**Kick-off: 1U cantilever shelf for 10-inch racks**

Installers of our small wall cabinets keep asking where to put routers, modems and small switches that have no rack ears. We need a fixed cantilever shelf. These cabinets have front rails only.

**Use**
- Equipment bases up to 185 x 125 mm, 35 mm tall, giving off up to 20 W. At least 15% of the supporting surface must be open to air.
- Equipment must tie down with cable ties or 20 mm straps running across the shelf.
- Rating: 15 kg spread evenly, as on our 19-inch shelves, with no lasting bend. Loaded, it may hang at most 1 mm into the unit below.
- One installer fits it from the front with a screwdriver.
- Dry indoor rooms, 5 to 40 °C. Light grey, like the cabinets, and safe for hands and cables.

**Rack interface**
- One rack unit, 44.45 mm, to IEC 60297 heights: holes 6.35, 22.2 and 38.1 mm above the unit's lower boundary.
- Hole centres 236.5 mm apart across the rack, up to 2 mm out either way. Clear opening between rails 222.25 mm.
- M6 cage nuts and screws with 12 mm toothed washers come with the cabinet, tightened to 4 N·m. The shelf is earthed through them.
- Room: 165 mm behind the rails' front faces, 280 mm between the cabinet's sides.

**Business**
- 3,000 a year, in lots of a few hundred.
- Factory cost at most 5 dollars, finished.
- Under 0.5 kg, to stay in the light parcel class.

**Means**
We have our usual cabinet shop: welding, presses, punching, roll forming, laser cutting, folding, machining and a paint line. Regular suppliers cover mouldings, extrusions, castings, plating, wire goods and fasteners.

---

## What 15 kg does behind two rails

The load is 15 x 9.81 = 147 N. I make the shelf 147 mm deep over all, with its ears' backs on the rails. The middle of the deck then lies 74 mm behind the rail faces, so each side carries 73.5 N x 74 mm = 5.5 N·m.

The rear wants to drop, which presses the top of each ear against its rail and pulls on the screw below. Two things decide the design: how the ears take that moment, and how far the deck sags in a unit with almost no spare height.

## Deck low, walls up

| Layout | Result |
|---|---|
| Deck at the bottom of the unit, side walls up | About 38 mm over the deck at its rear edge; 35 mm equipment fits |
| Deck at the top, walls down | Equipment stands in the next unit up; fails the one-unit limit |
| Flat deck with welded brackets | Works, but adds pieces, a jig and welding to a 5 dollar shelf |

I take the first, folded from one sheet: a deck, two walls and two ears turned outward. Nothing is joined.

A lip along the front or rear edge would stiffen the deck. It would also add bends and corner reliefs, and a front lip would get in the way of equipment and cables. I leave both edges plain and accept more sag.

## Sheet thickness: strength, sag and parcel weight

About 5 mm of ear lies between the wall and the washer. If the washer alone holds the ear, that strip takes the moment in twist. Its stress is 3 x 5,460 / (35.5 x t²), with 35.5 mm the ear's height. Contact with the rail relieves it, so this is a cautious figure.

For sag I take a solid deck resting freely on its walls: 5FL³/(384EI), with L = 212 mm.

| Sheet | Ear twist stress | Shear yield | Deck sag | Mass |
|---|---|---|---|---|
| 1.2 mm steel, 460 MPa | 320 MPa | 266 MPa | 4.2 mm | 0.33 kg |
| 1.5 mm steel, 340 MPa | 205 MPa | 196 MPa | 2.2 mm | 0.41 kg |
| **1.5 mm steel, 460 MPa** | **205 MPa** | **266 MPa** | **2.2 mm** | **0.41 kg** |
| 2.0 mm steel, 340 MPa | 115 MPa | 196 MPa | 0.9 mm | 0.54 kg |
| 2.2 mm aluminium 5754-H22 | 95 MPa | 75 MPa | 2.1 mm | 0.21 kg |

The 2 mm sheet is the comfortable answer, but it breaks the 0.5 kg limit. Aluminium of 3 mm would pass on strength and weight, but its sheet costs more, so the 5 dollar aim speaks for steel. I choose 1.5 mm. Mild steel of 235 MPa yield has a shear yield of only 136 MPa, and a 340 MPa grade falls 9 MPa short. So I take a 460 MPa grade, cold-rolled HC460LA, which also leaves something for a shelf tightened off centre.

## A deck that starts uphill

The ears also twist elastically: 5,460 x 4.75 / (79,000 x 40) = 0.0082 rad, or 0.47°. That lowers the rear edge by about 1.2 mm. I therefore rake the deck up 0.5° to the rear, which lifts that edge by 1.24 mm. The ears stay upright, and load brings the deck toward level.

The shelf is 40 mm high. With its slots on the middle holes it sits 3.7 mm above the unit's lower boundary and 0.7 mm below the upper one, so most of the spare height is where the sag needs it.

## One screw a side, in the middle hole

The middle hole puts the screw 21.5 mm below the ear's top edge, so the load pulls on it with about 5,460 / 21.5 = 254 N. In the top hole the lever would be about 5.6 mm, and the pull about 975 N. The bottom hole falls about 2 mm below the ear's lower edge, where no slot fits.

At 4 N·m an M6 clamps with about 4 / (0.2 x 0.006) = 3.3 kN. At a friction coefficient of 0.15, two screws hold about 1,000 N against the 147 N weight.

The ear slots are 11.5 x 7 mm. Their length takes up the rails' spacing error and the scatter of four bends.

The body is 215 mm wide. At 220 mm the inside radius of the ear bend would end 111.5 mm from the centreline and ride on the rail's edge at 111.1 mm. At 215 mm it ends at 109 mm, which also clears rails set 2 mm too close, if the shelf is centred.

## Walls and corners

Each wall is full height at the ear and slopes down toward the rear, because the bending moment falls to zero there.

The deck bend and the ear bend would cross at the lower front corner, and sheet can't fold both ways at one spot. So the deck stops 4.5 mm short of the ear's front face, and the ear starts 4.5 mm above the deck's underside. The corner between them has a 1.5 mm radius, since load passes round it into the ear.

## Vents that take a strap

There are 30 slots of 25 x 8 mm, in three rows of ten. They open 30 x 186 mm² of a 215 x 142.5 mm deck, or 18%. Their long axis runs front to back, so a 20 mm strap laid across the shelf passes through flat.

Across the deck their pitch is 21 mm. Beside a centred 185 mm base, 4.5 x 21 + 4 - 92.5 = 6 mm of the outer vents stays open. A pitch of 20 mm would leave 1.5 mm, and hook-and-loop straps are often 2 mm or thicker.

This weakens the deck in the direction it spans. Through a line of vents, 67.5 mm of its 142.5 mm depth remains. The stress there, without the local peaks at the vents' ends, is at most 3,900 N·mm / 25.3 mm³ = 154 MPa, well under 460 MPa.

## Made on general machines

At 3,000 a year, a die set costing, say, 15,000 dollars would add 5 dollars to each shelf in the first year: the whole budget. Turret punching would do for the vents, but the laser also cuts the relief radii and the slightly skewed outline without special tools.

| Piece | Material | Process | What it asks of the shape |
|---|---|---|---|
| Shelf | Cold-rolled steel HC460LA, 1.5 mm | Laser with nitrogen, brush, four press-brake bends, phosphate, textured light grey powder | One inside radius of 1.5 mm; ear slots about 5 mm from the bend line, to clear a 10 mm V-die; rake cut into the outline |
| M6 screws, toothed washers, cage nuts | Steel | Bought; come with the cabinet | Slots that still pass M6 after coating |

Nitrogen leaves the cut edges free of oxide, so the powder holds on them. At 80 microns the coat closes each slot by 0.16 mm.

## From blank to rack

1. Cut the blank and brush its edges.
2. Bend the ears, then turn the blank over and bend the walls with tools that end short of the ears.
3. Phosphate, coat and cure.
4. In the cabinet, clip a cage nut into the middle hole of each rail.
5. Thread the straps through the vents, as the deck's underside may be out of reach later. Slide the shelf in until the ears meet the rails, start both screws, centre it and tighten.
6. Put the heaviest item near the front and strap it down.

## Check against the brief

| Target | Verdict |
|---|---|
| Equipment 185 x 125 x 35 mm | Met: flat deck 209 x 142.5 mm, about 38 mm high at the tightest place |
| 15% open | Met: 18% |
| 20 mm straps | Met: 25 mm vents, of which the outer ones stay 6 mm open beside a centred 185 mm base |
| 15 kg, no lasting bend | To be tested: ear twist is 205 of 266 MPa on the cautious sum, and about 233 MPa if rails 2 mm too wide bring the slot's end out from under the washer. A shelf tightened off centre, with the slot's full 7 mm bared, comes to 3 x 5,460 / (28.5 x 1.5²) = 255 MPa. The 460 MPa sheet's price, its bending at 1.5 mm radius and that off-centre load have to be checked |
| At most 1 mm into the unit below | Open: the sums keep within it for the bare deck, but not with a 2 mm strap beneath, see below |
| Within one unit | Met: 40.2 mm coated. Tightened while pushed fully up, its top is at 22.2 + 21.5 + 0.1 + 0.4 = 44.2 mm of 44.45; ears and walls 0.5 mm taller would stand 0.3 mm over the boundary |
| Rails 2 mm out | Met: 5.3 mm of play in each slot |
| Room in the cabinet | Met: 145.5 mm behind the rails; about 261 mm across, with full sideways play |
| Fitted from the front | Met: two screws |
| Earthing | To be tested: the washers' teeth must bite through the powder |
| Safe edges, grey finish | Finish met, and phosphated, powder-coated steel suits dry rooms at 5 to 40 °C and equipment of 20 W; edges to be tested by hand, as the walls' rear corners are only brushed and coated |
| Under 0.5 kg | Met: 0.406 kg coated, which leaves 94 g for packing |
| 5 dollars | Not costed; one piece, no welding and no special dies serve it, but the shop has to price a lot of a few hundred, finished, before release |

Sag sets the deck's height in the unit. At the rear edge the simple sums give 2.2 + 1.2 = 3.4 mm, and 3.8 mm if the shelf settles 0.4 mm onto its screws, against 5.9 mm of room including the 1 mm allowed. At the front edge they give 2.2 + 0.4 = 2.6 mm against 4.6 mm. A deck 3 mm lower would have only 2.9 mm of room at the rear and 1.6 mm at the front, and miss at both. The ears resist the walls' rolling inward, which helps; the vents soften the deck, which doesn't. With 8 of every 21 mm of the span at 67.5/142.5 of the stiffness, the 2.2 mm becomes about 3.1 mm, so the rear edge needs 4.7 mm and the front 3.5 mm. That still fits, but a 2 mm strap under the deck makes it 6.7 and 5.5 mm, which misses at both. Before release the deck must be made stiffer, or the buyer asked whether straps may be limited to 1 mm. Then a load test decides, with the strap on.

Other trade-offs:
- The rating holds for a spread load only. The same 15 kg on a small patch in the middle sags further.
- A hard sideways knock on a loaded shelf may yield a small spot at the relief corner.
- Only straps keep equipment from sliding forward or back, and a strap's thickness under the deck comes off the gap to the unit below, which is still to be solved, as above.

design.py (build123d, millimetres) builds the pieces and their assembly, and ends with product, the parts list, where each made piece names the folder of its shop programs. Its other words: bodies: what moves as one, the first standing still; order: each copy with the way it comes from, and how far; stands: false if it is held, hung or bolted down; mounted: what a wall, door or bench holds; carries: the load of its use; yearly: how many are made in a year; spec: the ratings, loads, sizes and flows of such a product; tools: tool points with their payload.

FILE: design.py
from build123d import *


# As mounted: the ears upright and toward +x, the rear edge at x = 0, the underside's front edge at z = 0.
WIDTH = 255  # over the ears
DEPTH = 147
HEIGHT = 40
BODY_W = 215  # over the walls; passes the 222.25 between 10-inch rails
T = 1.5  # sheet, sized for the rated load
BEND_R = T  # inside, all four bends; to be tried on the 460 MPa sheet
OUTER_R = BEND_R + T
RAKE = 0.5  # degrees that the deck rises to the rear, so that the load bends it toward level

LEVEL_L = 28.5  # level top of a wall, back from the ear's face
TAIL_H = 13  # low end of the taper, over the deck's underside
TAIL_X = 7  # the tail leans forward by this
RELIEF_R = T  # the load passes round this corner into the ear
RELIEF = OUTER_R + RELIEF_R  # deck and ears each stop short of the other's bend
CORNER_R = 1  # tips of the ears

RAIL_PITCH = 236.5  # 10-inch rack: M6 cage nuts in the middle hole of the unit
SLOT_L, SLOT_W = 11.5, 7  # the length takes up errors in the rails' spacing, and ends clear of the brake's die
SLOT_DROP = 21.5  # from the top: the shelf sits high in its unit of 44.45, with 3.7 free under it for the sag

VENT_L, VENT_W = 25, 8
ROWS, ROW_PITCH = 3, 43
COLUMNS, COLUMN_PITCH = 10, 21  # the outer vents stay open for straps beside a 185 base
VENT_X = 69  # middle row

RATED_KG = 15  # spread over the deck, as for the 19-inch shelves of its family

WALL_Y = BODY_W / 2
DECK_L = DEPTH - RELIEF
SLOT_Z = HEIGHT - SLOT_DROP
LOAD_N = round(RATED_KG * 9.81)
DECK = Pos(DECK_L, 0, RELIEF) * Rot(Y=RAKE) * Pos(-DECK_L, 0, -RELIEF)  # raked about the relief's corner


def raked(x, z):
    """Where a point that goes with the deck lies in the side view."""
    point = (DECK * Pos(x, 0, z)).position
    return point.X, point.Z


def make_shelf():
    with BuildPart() as shelf:
        # half of the deck, and its bend up to the wall
        with BuildSketch(Plane(DECK * Plane.YZ.location)):
            with BuildLine():
                FilletPolyline((0, 0), (WALL_Y, 0), (WALL_Y, RELIEF), radius=OUTER_R)
                offset(amount=T, side=Side.LEFT)
            make_face()
        extrude(amount=DECK_L)

        # tapered wall between the two bends, with the relief at its lower front corner
        with BuildSketch(Plane.XZ.offset(-WALL_Y)) as wall:
            Polygon(raked(0, OUTER_R), raked(DECK_L, OUTER_R), (DECK_L, RELIEF), (DEPTH - OUTER_R, RELIEF),
                    (DEPTH - OUTER_R, HEIGHT), (DEPTH - LEVEL_L, HEIGHT), raked(TAIL_X, TAIL_H), raked(0, RELIEF),
                    align=None)
            fillet(wall.vertices().sort_by_distance((DECK_L, RELIEF))[0], RELIEF_R)
        extrude(amount=T)

        # ear, bent outward
        with BuildSketch(Plane.XY.offset(RELIEF)):
            with BuildLine():
                FilletPolyline((DECK_L, WALL_Y - T), (DEPTH, WALL_Y - T), (DEPTH, WIDTH / 2), radius=OUTER_R)
                offset(amount=T, side=Side.LEFT)
            make_face()
        extrude(amount=HEIGHT - RELIEF)
        fillet(shelf.edges().filter_by(Axis.X).group_by(Axis.Y)[-1], CORNER_R)

        # slot for the rack screw
        with BuildSketch(Plane.YZ.offset(DEPTH)):
            with Locations((RAIL_PITCH / 2, SLOT_Z)):
                SlotOverall(SLOT_L, SLOT_W)
        extrude(amount=-T, mode=Mode.SUBTRACT)

        mirror(about=Plane.XZ)

        # vents
        with BuildSketch(Plane(DECK)):
            with Locations((VENT_X, 0)), GridLocations(ROW_PITCH, COLUMN_PITCH, ROWS, COLUMNS):
                SlotOverall(VENT_L, VENT_W)
        extrude(amount=T, mode=Mode.SUBTRACT)
    return shelf.part


if __name__ == "__main__":
    assembly = Compound(children=[
        Location((0, 0, 0)) * make_shelf(),  # Shelf-1
    ])

product = {
    "name": "Cantilever shelf, 1U, for a 10-inch rack",
    "yearly": 3000,
    "pieces": {"Shelf": {
        "folder": "shelf",
        "material": "structural steel S460",  # at this gauge, cold-rolled HC460LA
        "finish": "#c5ced8 paint",  # textured light grey powder
    }},
    "bodies": {"shelf": ["Shelf-1"]},
    "order": [{"put": ["Shelf-1"]}],
    "stands": False,
    # each ear takes one of the rack's M6 screws, whose toothed washer bites through the powder to earth it
    "mounted": ["Shelf-1"],  # by the ears alone
    "carries": [{"on": ["Shelf-1"], "newtons": LOAD_N}],
    "spec": {
        "size": [DEPTH, WIDTH, HEIGHT],
        "grams": 406,
        "rated_kg": RATED_KG,
        "mates": [["Shelf-1", f"holes {RAIL_PITCH}"]],
        "swap": {"pull": [1, 0, 0], "grip": "Shelf-1", "tools": True},  # after the rack's two screws are undone
    },
}
